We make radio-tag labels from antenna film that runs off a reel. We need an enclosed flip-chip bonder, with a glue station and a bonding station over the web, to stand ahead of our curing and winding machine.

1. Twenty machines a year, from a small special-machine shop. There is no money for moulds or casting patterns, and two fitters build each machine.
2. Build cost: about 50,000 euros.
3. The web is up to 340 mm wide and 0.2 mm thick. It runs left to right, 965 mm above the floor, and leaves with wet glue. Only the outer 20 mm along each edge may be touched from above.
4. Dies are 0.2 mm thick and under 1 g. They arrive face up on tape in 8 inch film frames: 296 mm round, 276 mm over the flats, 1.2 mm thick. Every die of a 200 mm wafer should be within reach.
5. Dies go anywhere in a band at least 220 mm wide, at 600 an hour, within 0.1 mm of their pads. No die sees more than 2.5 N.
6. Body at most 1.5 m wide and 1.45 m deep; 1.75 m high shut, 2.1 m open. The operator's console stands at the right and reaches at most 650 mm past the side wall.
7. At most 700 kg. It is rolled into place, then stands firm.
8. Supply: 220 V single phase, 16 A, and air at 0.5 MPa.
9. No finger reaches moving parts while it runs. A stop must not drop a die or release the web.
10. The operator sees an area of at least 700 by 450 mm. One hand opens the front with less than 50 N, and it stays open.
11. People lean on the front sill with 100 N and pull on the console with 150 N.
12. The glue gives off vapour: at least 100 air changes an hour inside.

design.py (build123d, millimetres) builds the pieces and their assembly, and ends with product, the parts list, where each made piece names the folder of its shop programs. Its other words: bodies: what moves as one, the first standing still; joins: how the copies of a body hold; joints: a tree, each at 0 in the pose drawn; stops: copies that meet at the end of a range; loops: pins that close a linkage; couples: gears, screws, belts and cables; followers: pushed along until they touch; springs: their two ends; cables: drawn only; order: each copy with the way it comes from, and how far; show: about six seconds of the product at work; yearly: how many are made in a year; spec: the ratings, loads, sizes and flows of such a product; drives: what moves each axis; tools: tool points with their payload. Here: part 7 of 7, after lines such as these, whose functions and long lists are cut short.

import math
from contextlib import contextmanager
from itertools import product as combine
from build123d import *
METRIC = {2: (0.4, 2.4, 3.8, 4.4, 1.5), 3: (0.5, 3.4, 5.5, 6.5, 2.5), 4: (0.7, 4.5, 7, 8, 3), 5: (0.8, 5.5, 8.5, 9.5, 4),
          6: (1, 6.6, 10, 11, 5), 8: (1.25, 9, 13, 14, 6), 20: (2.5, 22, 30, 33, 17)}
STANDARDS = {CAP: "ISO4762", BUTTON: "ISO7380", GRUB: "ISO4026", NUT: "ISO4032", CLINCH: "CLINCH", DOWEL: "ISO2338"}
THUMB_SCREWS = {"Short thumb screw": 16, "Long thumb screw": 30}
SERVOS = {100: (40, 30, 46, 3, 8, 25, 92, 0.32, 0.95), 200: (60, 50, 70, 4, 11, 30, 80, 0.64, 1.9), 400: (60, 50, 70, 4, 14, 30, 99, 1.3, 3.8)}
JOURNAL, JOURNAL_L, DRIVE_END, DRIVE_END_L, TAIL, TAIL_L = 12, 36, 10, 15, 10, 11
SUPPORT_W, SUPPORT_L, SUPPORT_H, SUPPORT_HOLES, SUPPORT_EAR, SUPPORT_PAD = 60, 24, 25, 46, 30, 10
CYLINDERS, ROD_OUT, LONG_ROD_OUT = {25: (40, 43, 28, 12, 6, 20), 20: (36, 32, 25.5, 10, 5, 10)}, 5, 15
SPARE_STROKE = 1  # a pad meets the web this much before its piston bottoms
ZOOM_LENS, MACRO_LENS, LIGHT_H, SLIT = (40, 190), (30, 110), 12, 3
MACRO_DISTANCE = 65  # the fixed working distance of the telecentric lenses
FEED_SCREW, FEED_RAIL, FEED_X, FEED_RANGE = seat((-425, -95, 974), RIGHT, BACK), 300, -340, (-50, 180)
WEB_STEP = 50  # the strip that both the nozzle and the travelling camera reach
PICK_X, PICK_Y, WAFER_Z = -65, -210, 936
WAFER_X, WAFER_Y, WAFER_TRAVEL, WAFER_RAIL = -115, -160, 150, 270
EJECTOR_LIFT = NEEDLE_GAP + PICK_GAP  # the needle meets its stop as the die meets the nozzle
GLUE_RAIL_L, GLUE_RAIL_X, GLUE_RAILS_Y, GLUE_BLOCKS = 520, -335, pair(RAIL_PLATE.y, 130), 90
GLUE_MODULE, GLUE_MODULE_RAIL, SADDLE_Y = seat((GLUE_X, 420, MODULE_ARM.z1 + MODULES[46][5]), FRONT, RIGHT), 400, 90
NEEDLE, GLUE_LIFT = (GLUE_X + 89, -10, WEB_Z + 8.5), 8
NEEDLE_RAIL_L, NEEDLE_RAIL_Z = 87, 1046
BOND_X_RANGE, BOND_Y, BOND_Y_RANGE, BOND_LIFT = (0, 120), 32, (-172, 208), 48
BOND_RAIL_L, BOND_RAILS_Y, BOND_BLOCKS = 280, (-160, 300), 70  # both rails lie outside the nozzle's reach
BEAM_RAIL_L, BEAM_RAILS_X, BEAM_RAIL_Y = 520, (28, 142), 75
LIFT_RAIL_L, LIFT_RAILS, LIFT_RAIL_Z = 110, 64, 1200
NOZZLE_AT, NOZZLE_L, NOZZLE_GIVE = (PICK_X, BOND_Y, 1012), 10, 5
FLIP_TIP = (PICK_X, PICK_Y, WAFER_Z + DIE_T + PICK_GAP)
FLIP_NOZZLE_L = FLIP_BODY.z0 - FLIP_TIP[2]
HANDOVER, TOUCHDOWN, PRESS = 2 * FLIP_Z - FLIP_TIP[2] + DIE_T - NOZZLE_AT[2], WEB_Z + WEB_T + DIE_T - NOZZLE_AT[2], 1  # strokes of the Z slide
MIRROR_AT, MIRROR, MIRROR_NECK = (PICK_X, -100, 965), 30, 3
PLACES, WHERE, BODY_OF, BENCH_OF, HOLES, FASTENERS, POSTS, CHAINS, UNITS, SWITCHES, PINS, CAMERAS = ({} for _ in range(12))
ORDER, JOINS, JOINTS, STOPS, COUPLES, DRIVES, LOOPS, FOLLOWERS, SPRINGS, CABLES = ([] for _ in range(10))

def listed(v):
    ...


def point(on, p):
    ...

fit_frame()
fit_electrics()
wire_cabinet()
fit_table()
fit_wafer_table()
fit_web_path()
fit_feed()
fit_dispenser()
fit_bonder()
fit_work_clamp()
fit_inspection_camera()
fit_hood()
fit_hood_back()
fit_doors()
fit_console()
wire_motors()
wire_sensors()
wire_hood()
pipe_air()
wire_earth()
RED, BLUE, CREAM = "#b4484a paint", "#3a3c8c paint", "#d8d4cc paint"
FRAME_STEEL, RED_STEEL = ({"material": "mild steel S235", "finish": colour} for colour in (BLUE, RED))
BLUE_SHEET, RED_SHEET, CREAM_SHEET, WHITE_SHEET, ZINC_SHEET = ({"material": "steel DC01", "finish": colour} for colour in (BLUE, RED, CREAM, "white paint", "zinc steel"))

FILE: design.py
ALUMINIUM, BLACK_ALUMINIUM, WHITE_ALUMINIUM = ({"material": "aluminium 6061-T6", "finish": colour} for colour in ("anodised aluminium", "black anodised aluminium", "white paint"))
CLEAR_SHEET = {"material": "PC", "finish": "clear"}
GALVANISED = {"material": "galvanised steel DX51D", "finish": "zinc steel"}
PROFILE = {"material": "aluminium 6063-T6", "finish": "anodised aluminium"}
ALUMINIUM_SHEET = {"material": "aluminium 5052-H32", "finish": "anodised aluminium"}
STAINLESS = {"material": "stainless steel 303", "finish": "stainless steel"}
SPRING_STEEL = {"material": "stainless steel 304", "finish": "stainless steel"}
SERVO = {watts: f"AC servo motor 200 V {watts} W, {data[7]} N m, 3000 rpm, with 20-bit encoder" for watts, data in SERVOS.items()}
STEPPER_42 = "five-phase stepper motor 42 x 34, 24 V 0.75 A, 0.13 N m"
STEPPER_20 = "five-phase stepper motor 20 x 30, 24 V 0.35 A, 0.023 N m"
FIXED_SUPPORT = "fixed support block 12 with angular-contact bearing pair, lock nut and dowel holes"
FLANGED_SUPPORT = "flanged support 12 with angular-contact bearing pair and lock nut"
CROSS_MODULE = f"U-rail ball screw module 46, lead 10, rail {GLUE_MODULE_RAIL}"
WAFER_MODULE = f"U-rail ball screw module 46, lead 10, rail {WAFER_RAIL}"
FEED_MODULE = f"U-rail ball screw module 20, lead 6, rail {FEED_RAIL}"
EJECTOR = f"die ejector with vacuum cap and voice coil motor, 24 V, 5 N, stroke 2, its stop set to {EJECTOR_LIFT:g}"
CASTOR = "low swivel castor, top plate 92 x 70, 63 x 35 nylon, 250 kg"
ROOF_FAN = "mains axial fan with shaded-pole motor, 120 x 120 x 38, 230 V 20 W, 160 m3/h, with earth lug"
GAS_SPRING = "gas spring with eyes 8/18, stroke 250, length 585, 200 N, damped at the end of extension"
LATCH = "key-locking flush slam latch 24 x 62, snap-in, opens by key only"
BALL_SPLINE = "miniature ball spline 4, preloaded, nut 10 x 16, hollow shaft 50 long with machined ends and stop ring"
WALL_SWIVEL = "support arm wall swivel 44 x 60 with friction brake and stops"
TOUCH_PANEL = "touch panel 8 inch, 24 V 7 W, with panel clips"
LCD = "monitor 19 inch, 24 V 20 W, VESA 75"


def male(d, pitch, start, end):
    return {"male": True, "d": d, "pitch": pitch, "from": listed(start), "to": listed(end)}


def female(d, pitch, start, end):
    return {**male(d, pitch, start, end), "male": False}


def guide(size, length):
    return f"profile rail and carriages {size}, {length} long"


def lens_threads(length):
    return male(26, 0.5, (0, 0, 0), (0, 0, -4)), male(25.4, 0.794, (0, 0, length), (0, 0, length + 4))


def made(folder, stock, **more):
    return {"folder": folder, **stock, **more}


def tapped_holes(name):
    return [female(d, METRIC[d][0], start, Vector(start) + Vector(way) * length) for kind, d, start, way, length in HOLES.get(name, []) if kind == "thread"]


def bought(name, sold_as, material=None, finish=None, grams=None, *threads, **more):
    entry = {"bought": sold_as, "material": material, "finish": finish, "grams": grams, "threads": [*threads, *tapped_holes(name)], **more}
    return {key: value for key, value in entry.items() if value}


PANEL_THREAD = male(22, 1, (0, 0, 0), (0, 0, -14))
LOCK_THREAD = male(JOURNAL, 1, (0, 0, -SUPPORT_L), (0, 0, -JOURNAL_L))
LOCK_NUT = female(JOURNAL, 1, (0, 0, -SUPPORT_L - 1), (0, 0, -SUPPORT_L - 9))

product = {
    "name": "Enclosed flip-chip bonder",
    "yearly": 20,
    "pieces": {
        "Servo 100 W": bought("Servo 100 W", SERVO[100], "aluminium", "grey paint", 400),
        "Rotor 100 W": bought("Rotor 100 W", SERVO[100], "steel", "bright steel", 100),
        "Servo 200 W": bought("Servo 200 W", SERVO[200], "aluminium", "grey paint", 620),
        "Rotor 200 W": bought("Rotor 200 W", SERVO[200], "steel", "bright steel", 180),
        "Servo 400 W": bought("Servo 400 W", SERVO[400], "aluminium", "grey paint", 900),
        "Rotor 400 W": bought("Rotor 400 W", SERVO[400], "steel", "bright steel", 300),
        "Stepper 42": bought("Stepper 42", STEPPER_42, "steel", "dark grey paint", 160),
        "Stepper rotor 42": bought("Stepper rotor 42", STEPPER_42, "steel", "bright steel", 50),
        "Stepper 20": bought("Stepper 20", STEPPER_20, "steel", "dark grey paint", 40),
        "Stepper rotor 20": bought("Stepper rotor 20", STEPPER_20, "steel", "bright steel", 10),
        "Coupling 5x8": bought("Coupling 5x8", "double-disc clamp coupling 20 x 24, bores 5 and 8", "aluminium", "aluminium", 16),
        "Coupling 10x8": bought("Coupling 10x8", "double-disc clamp coupling 28 x 30, bores 10 and 8", "aluminium", "aluminium", 42),
        "Coupling 10x11": bought("Coupling 10x11", "double-disc clamp coupling 28 x 30, bores 10 and 11", "aluminium", "aluminium", 40),
        "Coupling 10x14": bought("Coupling 10x14", "double-disc clamp coupling 28 x 30, bores 10 and 14", "aluminium", "aluminium", 38),
        "Fixed support": bought("Fixed support", FIXED_SUPPORT, "steel", "blackened steel", 330),
        "Fixed support bearings": bought("Fixed support bearings", FIXED_SUPPORT, "bearing steel", "bright steel", 60, LOCK_NUT),
        "Flanged support": bought("Flanged support", FLANGED_SUPPORT, "steel", "blackened steel", 170),
        "Flanged support bearings": bought("Flanged support bearings", FLANGED_SUPPORT, "bearing steel", "bright steel", 60, LOCK_NUT),
        "Floating support": bought("Floating support", "floating support block 12 for a 6000 bearing, with dowel holes", "steel", "blackened steel", 300),
        "End buffer": bought("End buffer", "polyurethane buffer ring 28 x 20 x 5", "rubber", "black rubber", 2),
        "Tail buffer": bought("Tail buffer", "polyurethane buffer ring 34 x 20 x 5", "rubber", "black rubber", 4),
        "Stop post": bought("Stop post", "urethane-sleeved stop bolt 20 x 20, M8", "steel", "black rubber", 30, male(8, 1.25, (0, 0, 0), (0, 0, -12))),
        "Circlip": bought("Circlip", "shaft circlip DIN 471 10 x 1, groove 9.6 x 1.1", "spring steel", "blackened steel", 0.4, flexible=True),
        "Inner ring 6000": bought("Inner ring 6000", "BEARING 6000"),
        "Outer ring 6000": bought("Outer ring 6000", "BEARING 6000"),
        "Inner ring 698": bought("Inner ring 698", "BEARING 698"),
        "Outer ring 698": bought("Outer ring 698", "BEARING 698"),
        "Inner ring 696": bought("Inner ring 696", "BEARING 696"),
        "Outer ring 696": bought("Outer ring 696", "BEARING 696"),
        "Inner ring 624": bought("Inner ring 624", "BEARING 624"),
        "Outer ring 624": bought("Outer ring 624", "BEARING 624"),
        "Slotted switch": bought("Slotted switch", "slotted optical switch 24 V, 5 mm slot, with plug", "PBT", "black plastic", 4),
        "Proximity switch": bought("Proximity switch", "inductive proximity switch 24 V, 25 x 10 x 8, range 2.5, NC", "PBT", "black plastic", 8),
        "Camera": bought("Camera", "machine vision camera 34 x 34, C-mount, 24 V 3 W", "aluminium", "dark grey paint", 90, female(25.4, 0.794, (0, 0, 0), (0, 0, 5))),
        "Zoom lens": bought("Zoom lens", "zoom lens 40 x 190, C-mount", "aluminium", "dark grey paint", 380, *lens_threads(ZOOM_LENS[1])),
        "Macro lens": bought("Macro lens", f"telecentric lens 30 x 110, working distance {MACRO_DISTANCE}, C-mount", "aluminium", "dark grey paint", 120, *lens_threads(MACRO_LENS[1])),
        "Ring light": bought("Ring light", "LED ring light 44, 24 V 2 W", "aluminium", "dark grey paint", 30, female(26, 0.5, (0, 0, 0), (0, 0, -6))),
        "Mirror head": bought("Mirror head", "90 degree mirror adapter 30, M26 x 0.5, with swivel lock", "aluminium", "dark grey paint", 55,
                              female(26, 0.5, (MIRROR / 2 + MIRROR_NECK, 0, 0), (MIRROR / 2 + MIRROR_NECK - 5, 0, 0)), male(26, 0.5, (0, 0, MIRROR / 2), (0, 0, MIRROR / 2 + 4))),
        "Diamond pin": bought("Diamond pin", "hardened diamond locating pin 6 x 20 with collar, shank p6, head g6", "steel", "ground steel", 4),
        "Diamond pin 5x16": bought("Diamond pin 5x16", "hardened diamond locating pin 5 x 16 with collar, shank p6, head g6", "steel", "ground steel", 2.2),
        "Diamond pin 4x12": bought("Diamond pin 4x12", "hardened diamond locating pin 4 x 12 with collar, shank p6, head g6", "steel", "ground steel", 1.1),
        "Diamond pin 4x24": bought("Diamond pin 4x24", "hardened diamond locating pin 4 x 24 with collar, shank p6, head g6, 16 high", "steel", "ground steel", 1.9),
        **{name: bought(name, f"knurled thumb screw M4 x {length}", "stainless steel", "stainless steel", 9, male(4, 0.7, (0, 0, 0), (0, 0, -length))) for name, length in THUMB_SCREWS.items()},
        "Hose fitting": bought("Hose fitting", "push-in fitting M5 for 4 mm hose", "brass", "nickel", 4, male(5, 0.8, (0, 0, 0), (0, 0, -3.5))),
        "Throttle": bought("Throttle", "one-way throttle M5 for 4 mm hose", "brass", "#d9772b plastic", 8, male(5, 0.8, (0, 0, 0), (0, 0, -3.5))),
        "Flag": made("flag", ZINC_SHEET),
        "Flag block": made("flag_block", ALUMINIUM),
        "Support pad": made("support_pad", ALUMINIUM),
        "Motor seat": made("motor_seat", ALUMINIUM),
        "Traverse nut seat": made("traverse_nut_seat", ALUMINIUM),
        "Corner post": made("corner_post", FRAME_STEEL),
        "Middle post": made("middle_post", FRAME_STEEL),
        "Bottom rail": made("bottom_rail", FRAME_STEEL),
        "Top rail": made("top_rail", FRAME_STEEL),
        "Side rail": made("side_rail", FRAME_STEEL),
        "Cross rail": made("cross_rail", FRAME_STEEL),
        "Frame brace": made("frame_brace", FRAME_STEEL),
        "Door strike": made("door_strike", FRAME_STEEL),
        "Foot plate": made("foot_plate", FRAME_STEEL, threads=tapped_holes("Foot plate")),
        "Table pad": made("table_pad", FRAME_STEEL),
        "Side panel": made("side_panel", BLUE_SHEET),
        "Rear panel": made("rear_panel", BLUE_SHEET),
        "Cabinet floor": made("cabinet_floor", BLUE_SHEET),
        "Cabinet door": made("cabinet_door", BLUE_SHEET),
        "Door hinge": bought("Door hinge", "corner hinge 55 with 180 degree stop", "zinc", BLUE, 60),
        "Door hinge leaf": bought("Door hinge leaf", "corner hinge 55 with 180 degree stop", "zinc", BLUE, 35),
        "Door latch": bought("Door latch", LATCH, "PA6", "white plastic", 35),
        "Latch bolt": bought("Latch bolt", LATCH, "PA6", "white plastic", 6),
        "Levelling foot": bought("Levelling foot", "levelling foot M20 x 100, base 70, rubber pad, 1000 kg", "steel", "blackened steel", 480, male(20, 2.5, (0, 0, 34), (0, 0, 134))),
        "Castor plate": bought("Castor plate", CASTOR, "steel", "blackened steel", 260),
        "Castor fork": bought("Castor fork", CASTOR, "steel", "blackened steel", 280),
        "Castor wheel": bought("Castor wheel", CASTOR, "PA6", "dark grey plastic", 110),
        "Left side": made("left_side", RED_SHEET),
        "Right side": made("right_side", RED_SHEET),
        "Port guard": made("port_guard", CLEAR_SHEET),
        "Guard stud": bought("Guard stud", "STUD M4x12", finish=RED),
        "Left cheek": made("left_cheek", RED_SHEET),
        "Right cheek": made("right_cheek", RED_SHEET),
        "Cheek rib": made("cheek_rib", RED_STEEL),
        "Roof beam": made("roof_beam", RED_STEEL),
        "Front roof strip": made("front_roof_strip", RED_SHEET),
        "Fan roof strip": made("fan_roof_strip", RED_SHEET),
        "Rear roof strip": made("rear_roof_strip", RED_SHEET),
        "Front panel": made("front_panel", RED_SHEET),
        "Hood back": made("hood_back", RED_SHEET),
        "Hood lug": made("hood_lug", RED_STEEL),
        "Arm doubler": made("arm_doubler", RED_STEEL),
        "Arm foot": made("arm_foot", RED_STEEL),
        "Arm gusset": made("arm_gusset", RED_STEEL),
        "Fan": bought("Fan", ROOF_FAN, "aluminium", "black paint", 341),
        "Fan rotor": bought("Fan rotor", ROOF_FAN, "PA6", "dark grey plastic", 209),
        "Fan guard": bought("Fan guard", "finger guard for 120 fan", "PA6", "black plastic", 25),
        "Push button": bought("Push button", "metal push button 22 mm, lit 24 V, 1 NO", "stainless steel", "stainless steel", 35, PANEL_THREAD),
        "Selector": bought("Selector", "metal selector switch 22 mm, 2 positions, 24 V, 1 NO", "stainless steel", "stainless steel", 45, PANEL_THREAD),
        "Stop button": bought("Stop button", "latching stop button 22 mm, 24 V, 2 NC", "stainless steel", "stainless steel", 45, PANEL_THREAD),
        "Emergency stop": bought("Emergency stop", "mushroom stop button 22 mm, 24 V, twist release, 2 NC", "PA6", "red plastic", 60, PANEL_THREAD),
        "Panel nut": bought("Panel nut", "panel nut M22 x 1", "brass", "nickel", 6, female(22, 1, (0, 0, 0), (0, 0, 4))),
        "Window skin": made("window_skin", RED_SHEET),
        "Window top": made("window_top", RED_SHEET),
        "Left stile": made("left_stile", RED_STEEL),
        "Right stile": made("right_stile", RED_STEEL),
        "Sash rail": made("sash_rail", RED_STEEL),
        "Knee stub": made("knee_stub", RED_STEEL),
        "Brow stub": made("brow_stub", RED_STEEL),
        "Window sheet": made("window_sheet", RED_STEEL),
        "Pane": made("pane", CLEAR_SHEET),
        "Pane bezel": made("pane_bezel", RED_SHEET),
        "Pivot bush": made("pivot_bush", STAINLESS),
        "Roof hinge": bought("Roof hinge", "butt hinge 55 x 54", "zinc", "chrome", 50),
        "Roof hinge leaf": bought("Roof hinge leaf", "butt hinge 55 x 54", "zinc", "chrome", 45),
        "Bow handle": bought("Bow handle", "bow handle 10 x 106, M5", "stainless steel", "white paint", 95),
        "Bumper": bought("Bumper", "FOOT 10x3"),
        "Gas spring": bought("Gas spring", GAS_SPRING, "steel", "black paint", 190),
        "Gas spring rod": bought("Gas spring rod", GAS_SPRING, "steel", "chrome", 135),
        "Window switch": bought("Window switch", "coded magnetic safety switch 24 V, 2 NC", "PBT", "yellow plastic", 30),
        "Magnet pad": made("magnet_pad", RED_STEEL),
        "Window magnet": bought("Window magnet", "coded magnet for safety switch", "PBT", "yellow plastic", 20),
        "Wall swivel": bought("Wall swivel", WALL_SWIVEL, "aluminium", "light grey paint", 950),
        "Swivel elbow": bought("Swivel elbow", WALL_SWIVEL, "aluminium", "dark grey paint", 800),
        "Arm elbow": bought("Arm elbow", "support arm elbow 44 x 60", "aluminium", "dark grey paint", 600),
        "Head elbow": bought("Head elbow", "support arm angle coupling 44 x 60", "aluminium", "#c9d3e2 paint", 550),
        "Arm tube": made("arm_tube", PROFILE),
        "Mast tube": made("mast_tube", PROFILE),
        "Hole plug": bought("Hole plug", "snap-in hole plug 11, for a wall of 4", "PA6", "light grey plastic", 0.5, flexible=True),
        "Box spacer": made("box_spacer", ALUMINIUM),
        "Cable sleeve": bought("Cable sleeve", "PVC conduit 16 x 1.5", "PVC", "grey plastic", 6),
        "Panel box": made("panel_box", CREAM_SHEET),
        "Panel door": made("panel_door", CREAM_SHEET),
        "Grab handle": made("grab_handle", {"material": "mild steel S235", "finish": CREAM}),
        "Touch panel": bought("Touch panel", TOUCH_PANEL, "ABS", "black plastic", 900),
        "Touch screen": bought("Touch screen", TOUCH_PANEL, "glass", "#8a8a50 plastic", 100),
        "Key switch": bought("Key switch", "key switch 22 mm, 24 V, 1 NO", "zinc", "chrome", 40, PANEL_THREAD),
        "Tray arm": made("tray_arm", WHITE_ALUMINIUM),
        "Keyboard tray": made("keyboard_tray", WHITE_SHEET),
        "Monitor bracket": made("monitor_bracket", BLACK_ALUMINIUM),
        "Monitor": bought("Monitor", LCD, "ABS", "black plastic", 2300),
        "Monitor screen": bought("Monitor screen", LCD, "glass", "#6b6f7e plastic", 500),
        "Table plate": made("table_plate", ALUMINIUM),
        "Grommet": bought("Grommet", "cable grommet 60", "rubber", "black rubber", 20),
        "Wall post": made("wall_post", ALUMINIUM),
        "Bed": made("bed", ALUMINIUM),
        "Vacuum platen": made("vacuum_platen", ALUMINIUM),
        "Entry plate": made("entry_plate", ALUMINIUM),
        "Exit plate": made("exit_plate", ALUMINIUM),
        "Side guide": made("side_guide", ALUMINIUM),
        "Guide post": made("guide_post", ALUMINIUM),
        "Guide side": made("guide_side", ALUMINIUM),
        "Guide bar": made("guide_bar", ALUMINIUM),
        "Guide rod": made("guide_rod", STAINLESS),
        "Edge guide": made("edge_guide", ALUMINIUM),
        "Feed bar": made("feed_bar", ALUMINIUM),
        "Feed module": bought("Feed module", FEED_MODULE, "steel", "bright steel", 1000),
        "Feed module screw": bought("Feed module screw", FEED_MODULE, "steel", "bright steel", 80),
        "Feed module nut": bought("Feed module nut", FEED_MODULE, "steel", "bright steel", 80),
        "Feed buffer": bought("Feed buffer", "polyurethane buffer 8 x 8", "rubber", "black rubber", 0.5),
        "Gripper body": made("gripper_body", ALUMINIUM),
        "Gripper cylinder": bought("Gripper cylinder", "compact air cylinder 20 x 10", "aluminium", "aluminium", 80),
        "Gripper piston": bought("Gripper piston", "compact air cylinder 20 x 10", "stainless steel", "stainless steel", 25),
        "Upper jaw": made("upper_jaw", ALUMINIUM),
        "Lower jaw": made("lower_jaw", ALUMINIUM),
        "Wafer module": bought("Wafer module", WAFER_MODULE, "steel", "blackened steel", 4200),
        "Wafer module screw": bought("Wafer module screw", WAFER_MODULE, "steel", "bright steel", 450),
        "Wafer module nut": bought("Wafer module nut", WAFER_MODULE, "steel", "blackened steel", 900),
        "Wafer buffer": bought("Wafer buffer", "polyurethane buffer 16 x 6", "rubber", "black rubber", 1.5),
        "Cross plate": made("cross_plate", ALUMINIUM),
        "Wafer carrier": made("wafer_carrier", ALUMINIUM),
        "Wafer wall": made("wafer_wall", ALUMINIUM),
        "Ring plate": made("ring_plate", ALUMINIUM),
        "Wafer ring": made("wafer_ring", ALUMINIUM),
        "Frame magnet": bought("Frame magnet", "MAGNET 8x3"),
        "Film frame": bought("Film frame", "8 inch wafer film frame, 296 x 276 x 250 x 1.2, magnetic stainless steel", "stainless steel", "stainless steel", 160, prop=True),
        "Frame clamp": made("frame_clamp", ALUMINIUM),
        "Ejector post": made("ejector_post", ALUMINIUM),
        "Ejector arm": made("ejector_arm", ALUMINIUM),
        "Ejector": bought("Ejector", EJECTOR, "stainless steel", "dark grey paint", 190),
        "Ejector needle": bought("Ejector needle", EJECTOR, "steel", "bright steel", 10),
        "Clamp post": made("clamp_post", ALUMINIUM),
        "Clamp bridge": made("clamp_bridge", ALUMINIUM),
        "Clamp bar": made("clamp_bar", ALUMINIUM),
        "Clamp pad": made("clamp_pad", {"material": "silicone", "finish": "grey rubber"}),
        "Clamp link": made("clamp_link", STAINLESS),
        "Clamp rod": bought("Clamp rod", "hardened guide shaft 6 x 80, one end tapped M3", "bearing steel", "chrome", 17),
        "Ball bush": bought("Ball bush", "flanged linear ball bush 6 x 12 x 19, flange 28", "bearing steel", "bright steel", 24),
        "Clamp cylinder": bought("Clamp cylinder", "compact air cylinder 25 x 20", "aluminium", "aluminium", 130),
        "Clamp piston": bought("Clamp piston", "compact air cylinder 25 x 20", "stainless steel", "stainless steel", 45),
        "Inspection post": made("inspection_post", STAINLESS),
        "Inspection rod": made("inspection_rod", STAINLESS),
        "Inspection link": made("inspection_link", ALUMINIUM),
        "Inspection seat": made("inspection_seat", BLACK_ALUMINIUM),
        "Rail plate": made("rail_plate", ALUMINIUM),
        "Rail spacer": made("rail_spacer", ALUMINIUM),
        "Dispenser rail": bought("Dispenser rail", guide(15, GLUE_RAIL_L), "bearing steel", "ground steel", 750),
        "Dispenser block": bought("Dispenser block", guide(15, GLUE_RAIL_L), "bearing steel", "ground steel", 180),
        "Dispenser screw": bought("Dispenser screw", "ball screw and nut 15 x 20, 571 long", "bearing steel", "bright steel", 740, LOCK_THREAD),
        "Dispenser nut": bought("Dispenser nut", "ball screw and nut 15 x 20, 571 long", "bearing steel", "grey steel", 210),
        "Dispenser carriage": made("dispenser_carriage", ALUMINIUM),
        "Traverse switch rail": made("traverse_switch_rail", ALUMINIUM),
        "Riser": made("riser", ALUMINIUM),
        "Module arm": made("module_arm", ALUMINIUM),
        "Cross module": bought("Cross module", CROSS_MODULE, "steel", "dark grey paint", 5900),
        "Cross module screw": bought("Cross module screw", CROSS_MODULE, "steel", "bright steel", 630),
        "Cross module nut": bought("Cross module nut", CROSS_MODULE, "steel", "blackened steel", 900),
        "Cross buffer": bought("Cross buffer", "polyurethane buffer 16 x 26", "rubber", "black rubber", 6),
        "Module switch rail": made("module_switch_rail", ALUMINIUM),
        "Saddle": made("saddle", ALUMINIUM),
        "Chain bar": made("chain_bar", ALUMINIUM),
        "Traverse chain tray": made("traverse_chain_tray", RED_SHEET),
        "Cross chain tray": made("cross_chain_tray", ZINC_SHEET),
        "Dispenser X chain": bought("Dispenser X chain", "drag chain 18 x 50, bend radius 40", "PA6", "grey plastic", 195),
        "Dispenser X chain bow": bought("Dispenser X chain bow", "drag chain 18 x 50, bend radius 40", "PA6", "grey plastic", 165),
        "Dispenser Y chain": bought("Dispenser Y chain", "drag chain 15 x 30, bend radius 50", "PA6", "grey plastic", 125),
        "Dispenser Y chain bow": bought("Dispenser Y chain bow", "drag chain 15 x 30, bend radius 50", "PA6", "grey plastic", 75),
        "Head plate": made("head_plate", ALUMINIUM),
        "Glue cam": made("glue_cam", {"material": "case-hardening steel 16MnCr5", "finish": "blackened steel"}),
        "Needle rail": bought("Needle rail", guide(9, NEEDLE_RAIL_L), "bearing steel", "ground steel", 33),
        "Needle block": bought("Needle block", guide(9, NEEDLE_RAIL_L), "bearing steel", "ground steel", 16),
        "Glue slide": made("glue_slide", ALUMINIUM),
        "Syringe holder": made("syringe_holder", BLACK_ALUMINIUM),
        "Syringe": bought("Syringe", "glue syringe 10 ml with needle and air cap", "PP", "dark grey plastic", 25),
        "Roller screw": bought("Roller screw", "bearing shaft screw 4 x 16, M4, low head", "steel", "blackened steel", 2, male(4, 0.7, (0, 0, 6), (0, 0, 16))),
        "Roller spacer": bought("Roller spacer", "inner ring spacer 4 x 6 x 3.5", "steel", "bright steel", 0.5),
        "Spring post": bought("Spring post", "spring anchor post 4 x 8, M3", "stainless steel", "stainless steel", 1, male(3, 0.5, (0, 0, 0), (0, 0, -5))),
        "Glue spring": made("glue_spring", SPRING_STEEL),
        "Camera block": made("camera_block", BLACK_ALUMINIUM),
        "Rear wall": made("rear_wall", ALUMINIUM),
        "Front wall": made("front_wall", ALUMINIUM),
        "Angle support": made("angle_support", ALUMINIUM),
        "Deck": made("deck", ALUMINIUM),
        "Shelf": made("shelf", ALUMINIUM),
        "Bonder rail": bought("Bonder rail", guide(15, BOND_RAIL_L), "bearing steel", "ground steel", 405),
        "Bonder block": bought("Bonder block", guide(15, BOND_RAIL_L), "bearing steel", "ground steel", 180),
        "Bonder screw": bought("Bonder screw", "ball screw and nut 15 x 10, 271 long", "bearing steel", "bright steel", 330, LOCK_THREAD),
        "Bonder nut": bought("Bonder nut", "ball screw and nut 15 x 10, 271 long", "bearing steel", "grey steel", 210),
        "Nut spacer": made("nut_spacer", ALUMINIUM),
        "Lower plate": made("lower_plate", ALUMINIUM),
        "Upper plate": made("upper_plate", ALUMINIUM),
        "Beam front plate": made("beam_front_plate", ALUMINIUM),
        "Beam rear plate": made("beam_rear_plate", ALUMINIUM),
        "Beam motor plate": made("beam_motor_plate", ALUMINIUM),
        "Beam rail": bought("Beam rail", guide(12, BEAM_RAIL_L), "bearing steel", "ground steel", 340),
        "Beam block": bought("Beam block", guide(12, BEAM_RAIL_L), "bearing steel", "ground steel", 34),
        "Head screw": bought("Head screw", "ball screw and nut 15 x 10, 595 long", "bearing steel", "bright steel", 780, LOCK_THREAD),
        "Head nut": bought("Head nut", "ball screw and nut 15 x 10, 595 long", "bearing steel", "grey steel", 210),
        "Camera screw": bought("Camera screw", "ball screw and nut 15 x 20, 595 long", "bearing steel", "bright steel", 780, LOCK_THREAD),
        "Camera nut": bought("Camera nut", "ball screw and nut 15 x 20, 595 long", "bearing steel", "grey steel", 210),
        "Head carriage": made("head_carriage", ALUMINIUM),
        "Head nut seat": made("head_nut_seat", ALUMINIUM),
        "Camera carriage": made("camera_carriage", ALUMINIUM),
        "Camera nut seat": made("camera_nut_seat", ALUMINIUM),
        "Beam switch rail": made("beam_switch_rail", ALUMINIUM),
        "Duct plate": made("duct_plate", ZINC_SHEET),
        "Chain post": made("chain_post", ALUMINIUM),
        "Chain seat": made("chain_seat", ALUMINIUM),
        "Chain bracket": made("chain_bracket", ALUMINIUM_SHEET),
        "Bonder X chain": bought("Bonder X chain", "drag chain 18 x 50, bend radius 40, 9 links", "PA6", "grey plastic", 60),
        "Bonder X chain bow": bought("Bonder X chain bow", "drag chain 18 x 50, bend radius 40, 9 links", "PA6", "grey plastic", 160),
        "Bonder Y chain": bought("Bonder Y chain", "drag chain 15 x 30, bend radius 50, side-mounted", "PA6", "grey plastic", 140),
        "Bonder Y chain bow": bought("Bonder Y chain bow", "drag chain 15 x 30, bend radius 50, side-mounted", "PA6", "grey plastic", 110),
        "Camera chain": bought("Camera chain", "drag chain 7 x 18, bend radius 18", "PA6", "grey plastic", 19),
        "Camera chain bow": bought("Camera chain bow", "drag chain 7 x 18, bend radius 18", "PA6", "grey plastic", 21),
        "Lift wall": made("lift_wall", ALUMINIUM),
        "Lift side": made("lift_side", ALUMINIUM),
        "Lift floor": made("lift_floor", ALUMINIUM),
        "Lift support plate": made("lift_support_plate", ALUMINIUM),
        "Lift motor plate": made("lift_motor_plate", ALUMINIUM),
        "Lift cover": made("lift_cover", ALUMINIUM_SHEET),
        "Lift rail": bought("Lift rail", guide("9 wide", LIFT_RAIL_L), "bearing steel", "ground steel", 100),
        "Lift block": bought("Lift block", guide("9 wide", LIFT_RAIL_L), "bearing steel", "ground steel", 40),
        "Lift screw": bought("Lift screw", "ball screw and nut 16 x 2, C3, 161 long", "bearing steel", "bright steel", 210, LOCK_THREAD),
        "Lift nut": bought("Lift nut", "ball screw and nut 16 x 2, C3, 161 long", "bearing steel", "grey steel", 200),
        "Lift nut seat": made("lift_nut_seat", ALUMINIUM),
        "Lift carriage": made("lift_carriage", ALUMINIUM),
        "Head block": made("head_block", ALUMINIUM),
        "Spindle": made("spindle", STAINLESS),
        "Bearing sleeve": bought("Bearing sleeve", "outer ring spacer 12 x 15 x 20", "steel", "bright steel", 10),
        "Spline nut": bought("Spline nut", BALL_SPLINE, "bearing steel", "ground steel", 7),
        "Spline shaft": bought("Spline shaft", BALL_SPLINE, "bearing steel", "ground steel", 4),
        "Tip holder": made("tip_holder", STAINLESS),
        "Tip spring": made("tip_spring", SPRING_STEEL),
        "Bond nozzle": bought("Bond nozzle", "die pick-up nozzle 10 long, M3", "stainless steel", "stainless steel", 2, male(3, 0.5, (0, 0, NOZZLE_L), (0, 0, NOZZLE_L + 4))),
        "Rotary union": bought("Rotary union", "push-on rotary union 6 mm, for 4 mm hose", "brass", "nickel", 6),
        "Spindle pulley": bought("Spindle pulley", "timing pulley MXL, 20 teeth, bore 6", "aluminium", "aluminium", 4),
        "Motor pulley": bought("Motor pulley", "timing pulley MXL, 20 teeth, bore 4", "aluminium", "aluminium", 5),
        "Belt": bought("Belt", "timing belt MXL, 3.2 wide, endless, 50 teeth", "rubber", "black rubber", 0.4, flexible=True),
        "Shaft seat": made("shaft_seat", ALUMINIUM),
        "Shaft seal": bought("Shaft seal", "ORING 8x1.8"),
        "Seal washer": bought("Seal washer", "ISO7089 M8"),
        "Flip shaft": made("flip_shaft", STAINLESS),
        "Shaft spacer": made("shaft_spacer", STAINLESS),
        "Stop plate": made("stop_plate", ALUMINIUM),
        "Flip body": made("flip_body", ALUMINIUM),
        "Flip nozzle": bought("Flip nozzle", "die pick-up nozzle 23 long, M4", "stainless steel", "stainless steel", 3, male(4, 0.7, (0, 0, FLIP_NOZZLE_L), (0, 0, FLIP_NOZZLE_L + 4))),
        "Sensing ring": made("sensing_ring", ALUMINIUM),
        "Flip motor seat": made("flip_motor_seat", ALUMINIUM),
        "Die lens clamp": made("die_lens_clamp", ALUMINIUM),
        "Camera wall": made("camera_wall", ALUMINIUM),
        "Camera mount": made("camera_mount", ALUMINIUM),
        "Fixed lens clamp": made("fixed_lens_clamp", ALUMINIUM),
        "Cable cover": made("cable_cover", ALUMINIUM_SHEET),
        "Camera side": made("camera_side", ALUMINIUM),
        "Camera shield": made("camera_shield", ALUMINIUM_SHEET),
        "Travelling lens clamp": made("travelling_lens_clamp", ALUMINIUM),
        "Backplate": made("backplate", GALVANISED),
        "Backplate bracket": made("backplate_bracket", GALVANISED),
        "Servo drive": bought("Servo drive", "AC servo drive 220 V, to 400 W, 8 A peak, with inrush limiter and safe torque off", "PC", "light grey plastic", 900),
        "Stepper driver": bought("Stepper driver", "five-phase stepper driver 24 V 1.4 A", "aluminium", "black paint", 200),
        "Coil driver": bought("Coil driver", "voice coil driver 24 V 2 A, with adjustable current limit", "aluminium", "black paint", 200),
        "Vision PC": bought("Vision PC", "fanless vision computer 24 V 60 W, 6 camera ports", "aluminium", "dark grey paint", 2200),
        "Mains filter": bought("Mains filter", "mains filter 250 V 16 A, with IP20 terminals", "steel", "zinc steel", 350),
        "DIN rail": bought("DIN rail", "top-hat rail EN 60715 35 x 7.5, 880 long", "steel", "zinc steel", 300),
        "Wiring duct": bought("Wiring duct", "slotted wiring duct 40 x 50, 1000 long", "PVC", "grey plastic", 350),
        "PLC": bought("PLC", "PLC with motion and I/O units, 24 V 30 W", "PC", "dark grey plastic", 1300),
        "Light controller": bought("Light controller", "LED light controller 24 V, 6 channels", "PC", "black plastic", 300),
        "Power supply": bought("Power supply", "power supply 220 V to 24 V 10 A, 240 W", "PC", "light grey plastic", 900),
        "Safety relay": bought("Safety relay", "two-channel safety relay 24 V with feedback loop, 6 contacts", "PA6", "yellow plastic", 320),
        "Contactor": bought("Contactor", "contactor 25 A with mirror contact, coil 24 V, IP20", "PA6", "grey plastic", 480),
        "Terminal strip": bought("Terminal strip", "terminal blocks 2.5 mm2, 30 ways with earth, IP20", "PA6", "grey plastic", 300),
        "Breaker": bought("Breaker", "circuit breaker 2-pole, 230 V 16 A", "PA6", "white plastic", 240),
        "Fan breaker": bought("Fan breaker", "circuit breaker 1-pole and neutral, 230 V 2 A", "PA6", "white plastic", 120),
        "Isolator": bought("Isolator", "main switch 22 mm, 2-pole, 250 V 20 A", "PA6", "red plastic", 80, PANEL_THREAD),
        "Mains inlet": bought("Mains inlet", "panel mains plug 22 mm, 3-pole, 250 V 16 A", "PA6", "blue plastic", 45, PANEL_THREAD),
        "Network socket": bought("Network socket", "panel RJ45 coupler 22 mm", "PA6", "black plastic", 20, PANEL_THREAD),
        "Air inlet": bought("Air inlet", "lockable 3/2 shut-off and exhaust valve, bulkhead M22 x 1, for 12 mm hose outside and 8 mm inside", "aluminium", "red paint", 130, PANEL_THREAD),
        "Standoff": bought("Standoff", "hexagon standoff M3 x 10, male and female", "brass", "nickel", 2, male(3, 0.5, (0, 0, 0), (0, 0, -5))),
        "Distribution board": made("distribution_board", {"material": "FR4", "finish": "green plastic"}),
        "Valve manifold": bought("Valve manifold", "valve manifold 24 V, 8 stations, with separately fed vacuum ejectors, vacuum switches and electronic glue regulator", "aluminium", "light grey paint", 700),
        "Filter regulator": bought("Filter regulator", "filter regulator 0.5 MPa, G1/8, with two outlets and back flow, on foot", "aluminium", "dark grey paint", 250),
        "Dump valve": bought("Dump valve", "3/2 soft-start and dump valve 24 V, G1/8, exhausts when off, on foot", "aluminium", "dark grey paint", 280),
        "Earth stud": bought("Earth stud", "earthing weld stud M6 x 16 with flange, nut, toothed washer and ring terminal", "mild steel", "copper", 9),
        "Earth screw": bought("Earth screw", "earthing screw M6 with nut, toothed washer and ring terminal", "stainless steel", "stainless steel", 12, male(6, 1, (0, 0, 0), (0, 0, -10))),
        **{name: {"bought": f"{STANDARDS[kind]} {name.split()[-1]}"} for name, (kind, _, _) in FASTENERS.items()},
    },
    "bodies": {body: [copy for copy in BODY_OF if BODY_OF[copy] == body] for body in ["frame", *(j["moves"] for j in JOINTS)]},
    "joins": JOINS,
    "joints": JOINTS,
    "stops": STOPS,
    "loops": LOOPS,
    "couples": COUPLES,
    "followers": FOLLOWERS,
    "springs": SPRINGS,
    "drives": DRIVES,
    "tools": [{"on": "Bond nozzle-1", "at": NOZZLE_AT, "payload_kg": 0.001}, {"on": "Syringe-1", "at": NEEDLE, "payload_kg": 0.03},
              {"on": "Flip nozzle-1", "at": FLIP_TIP, "payload_kg": 0.001}, {"on": "Wafer ring-1", "at": (WAFER_X, WAFER_Y, WAFER_Z), "payload_kg": 0.3}],

    # Supply rails
    #   220 V, 16 A: rear inlet, isolator, breaker, filter, terminal strip; from there the 24 V supply, the contactors and, by a 2 A breaker, the two roof fans.
    #   Earth: from the inlet to the strip, and to a stud each on frame, table, hood, hood back, window, doors and rear panels; from the roof to both fans.
    #     The backplate is earthed by its rail. The cabinet's doors open by key only.
    #   220 V behind both contactors, which lie in series: looped through the nine servo drives (1.7 kW rated in all, 8 A peak each).
    #   24 V, 10 A: power supply, distribution board, and over one fuse each to PLC, light controller, safety relay, vision computer, terminal strip (console)
    #     and the contactors' third poles, which feed the stepper drivers, the coil driver and the PLC's outputs for both cylinders.
    #   Air, 0.5 MPa: lockable shut-off at the rear, filter regulator, dump valve, valve manifold; pressure to gripper, work clamp and syringe.
    #     The vacuum ejectors are fed ahead of the dump valve, so both platens, ejector, flipper and bond nozzle hold after a stop. Each job has its own valve.
    # Drivers and inputs; no motor has a brake: the drag of its preloaded screw holds the Z slide up
    #   Servo drives 1 to 9, a motor and an encoder cable each: wafer x, web feed, dispenser x, dispenser y, wafer y, bonder x, bonder y, camera y, bonder z.
    #     Every slide has limit switches ahead of its buffers. The gap switch is the limit between bond head and travelling camera;
    #     the zone and park switches keep dispenser and bonder apart, and in the dispenser's last 20 mm the PLC moves the travelling camera aside.
    #   Stepper drivers 1 to 3: glue cam, flipper, nozzle turn. Coil driver: the ejector, its current limited to 1 N on the die.
    #   PLC: valves, slotted and proximity switches, buttons, selectors, touch panel with its key switch and the drives' bus.
    #   Vision computer: five cameras (glue, wafer, die, web, inspection) and the monitor. Light controller: five ring lights.
    #   Safety relay: front and rear stop button and window switch. It drops both contactors, whose mirror contacts it reads back, the drives' safe torque off and the dump valve.
    "cables": CABLES,
    "order": ORDER,
    "show": [
        {"move": {"web grip": CYLINDERS[20][5] - SPARE_STROKE, "wafer x": 50, "wafer y": -50, "dispenser x": -150, "dispenser y": 130}, "seconds": 0.7},
        {"move": {"web feed": WEB_STEP, "ejector": EJECTOR_LIFT, "bonder x": 115, "camera y": 150}, "seconds": 0.6},
        {"move": {"work clamp": 20, "web grip": 0, "flipper": 180, "ejector": 0, "glue cam": 360}, "seconds": 0.7},
        {"move": {"bonder x": 0, "bonder y": BOND_Y_RANGE[0], "web feed": 0, "dispenser x": -60, "dispenser y": 220}, "seconds": 0.7},
        {"move": {"bonder z": HANDOVER, "glue cam": 180}, "seconds": 0.3},
        {"move": {"bonder z": 0, "glue cam": 0}, "seconds": 0.3},
        {"move": {"bonder y": MIRROR_AT[1] - BOND_Y, "nozzle turn": 180, "flipper": 0}, "seconds": 0.5},
        {"move": {"bonder x": 45, "bonder y": 150, "camera y": 200, "dispenser x": 30, "dispenser y": 60}, "seconds": 1},
        {"move": {"bonder z": TOUCHDOWN - PRESS, "nozzle give": PRESS, "glue cam": 180}, "seconds": 0.6},
        {"move": {"bonder z": 0, "nozzle give": 0, "glue cam": 0, "work clamp": 0}, "seconds": 0.6},
        {"move": {name: 0 for name in ("bonder x", "bonder y", "camera y", "nozzle turn", "dispenser x", "dispenser y", "wafer x", "wafer y")}, "seconds": 0.7},
    ],
    "spec": {"grams": 600000,
             "volts": 220, "watts": 2000,
             "flows": [{"of": "air", "bar": 0.8, "in": listed(point(WHERE[inlet], (0, 0, 6))), "out": listed(point(WHERE[tip], (0, 0, 5))), "bore": 1}  # 0.8 bar of vacuum, drawn from the tip
                       for inlet, tip in (("Hose fitting-3", "Flip nozzle-1"), ("Rotary union-1", "Bond nozzle-1"))]},
}
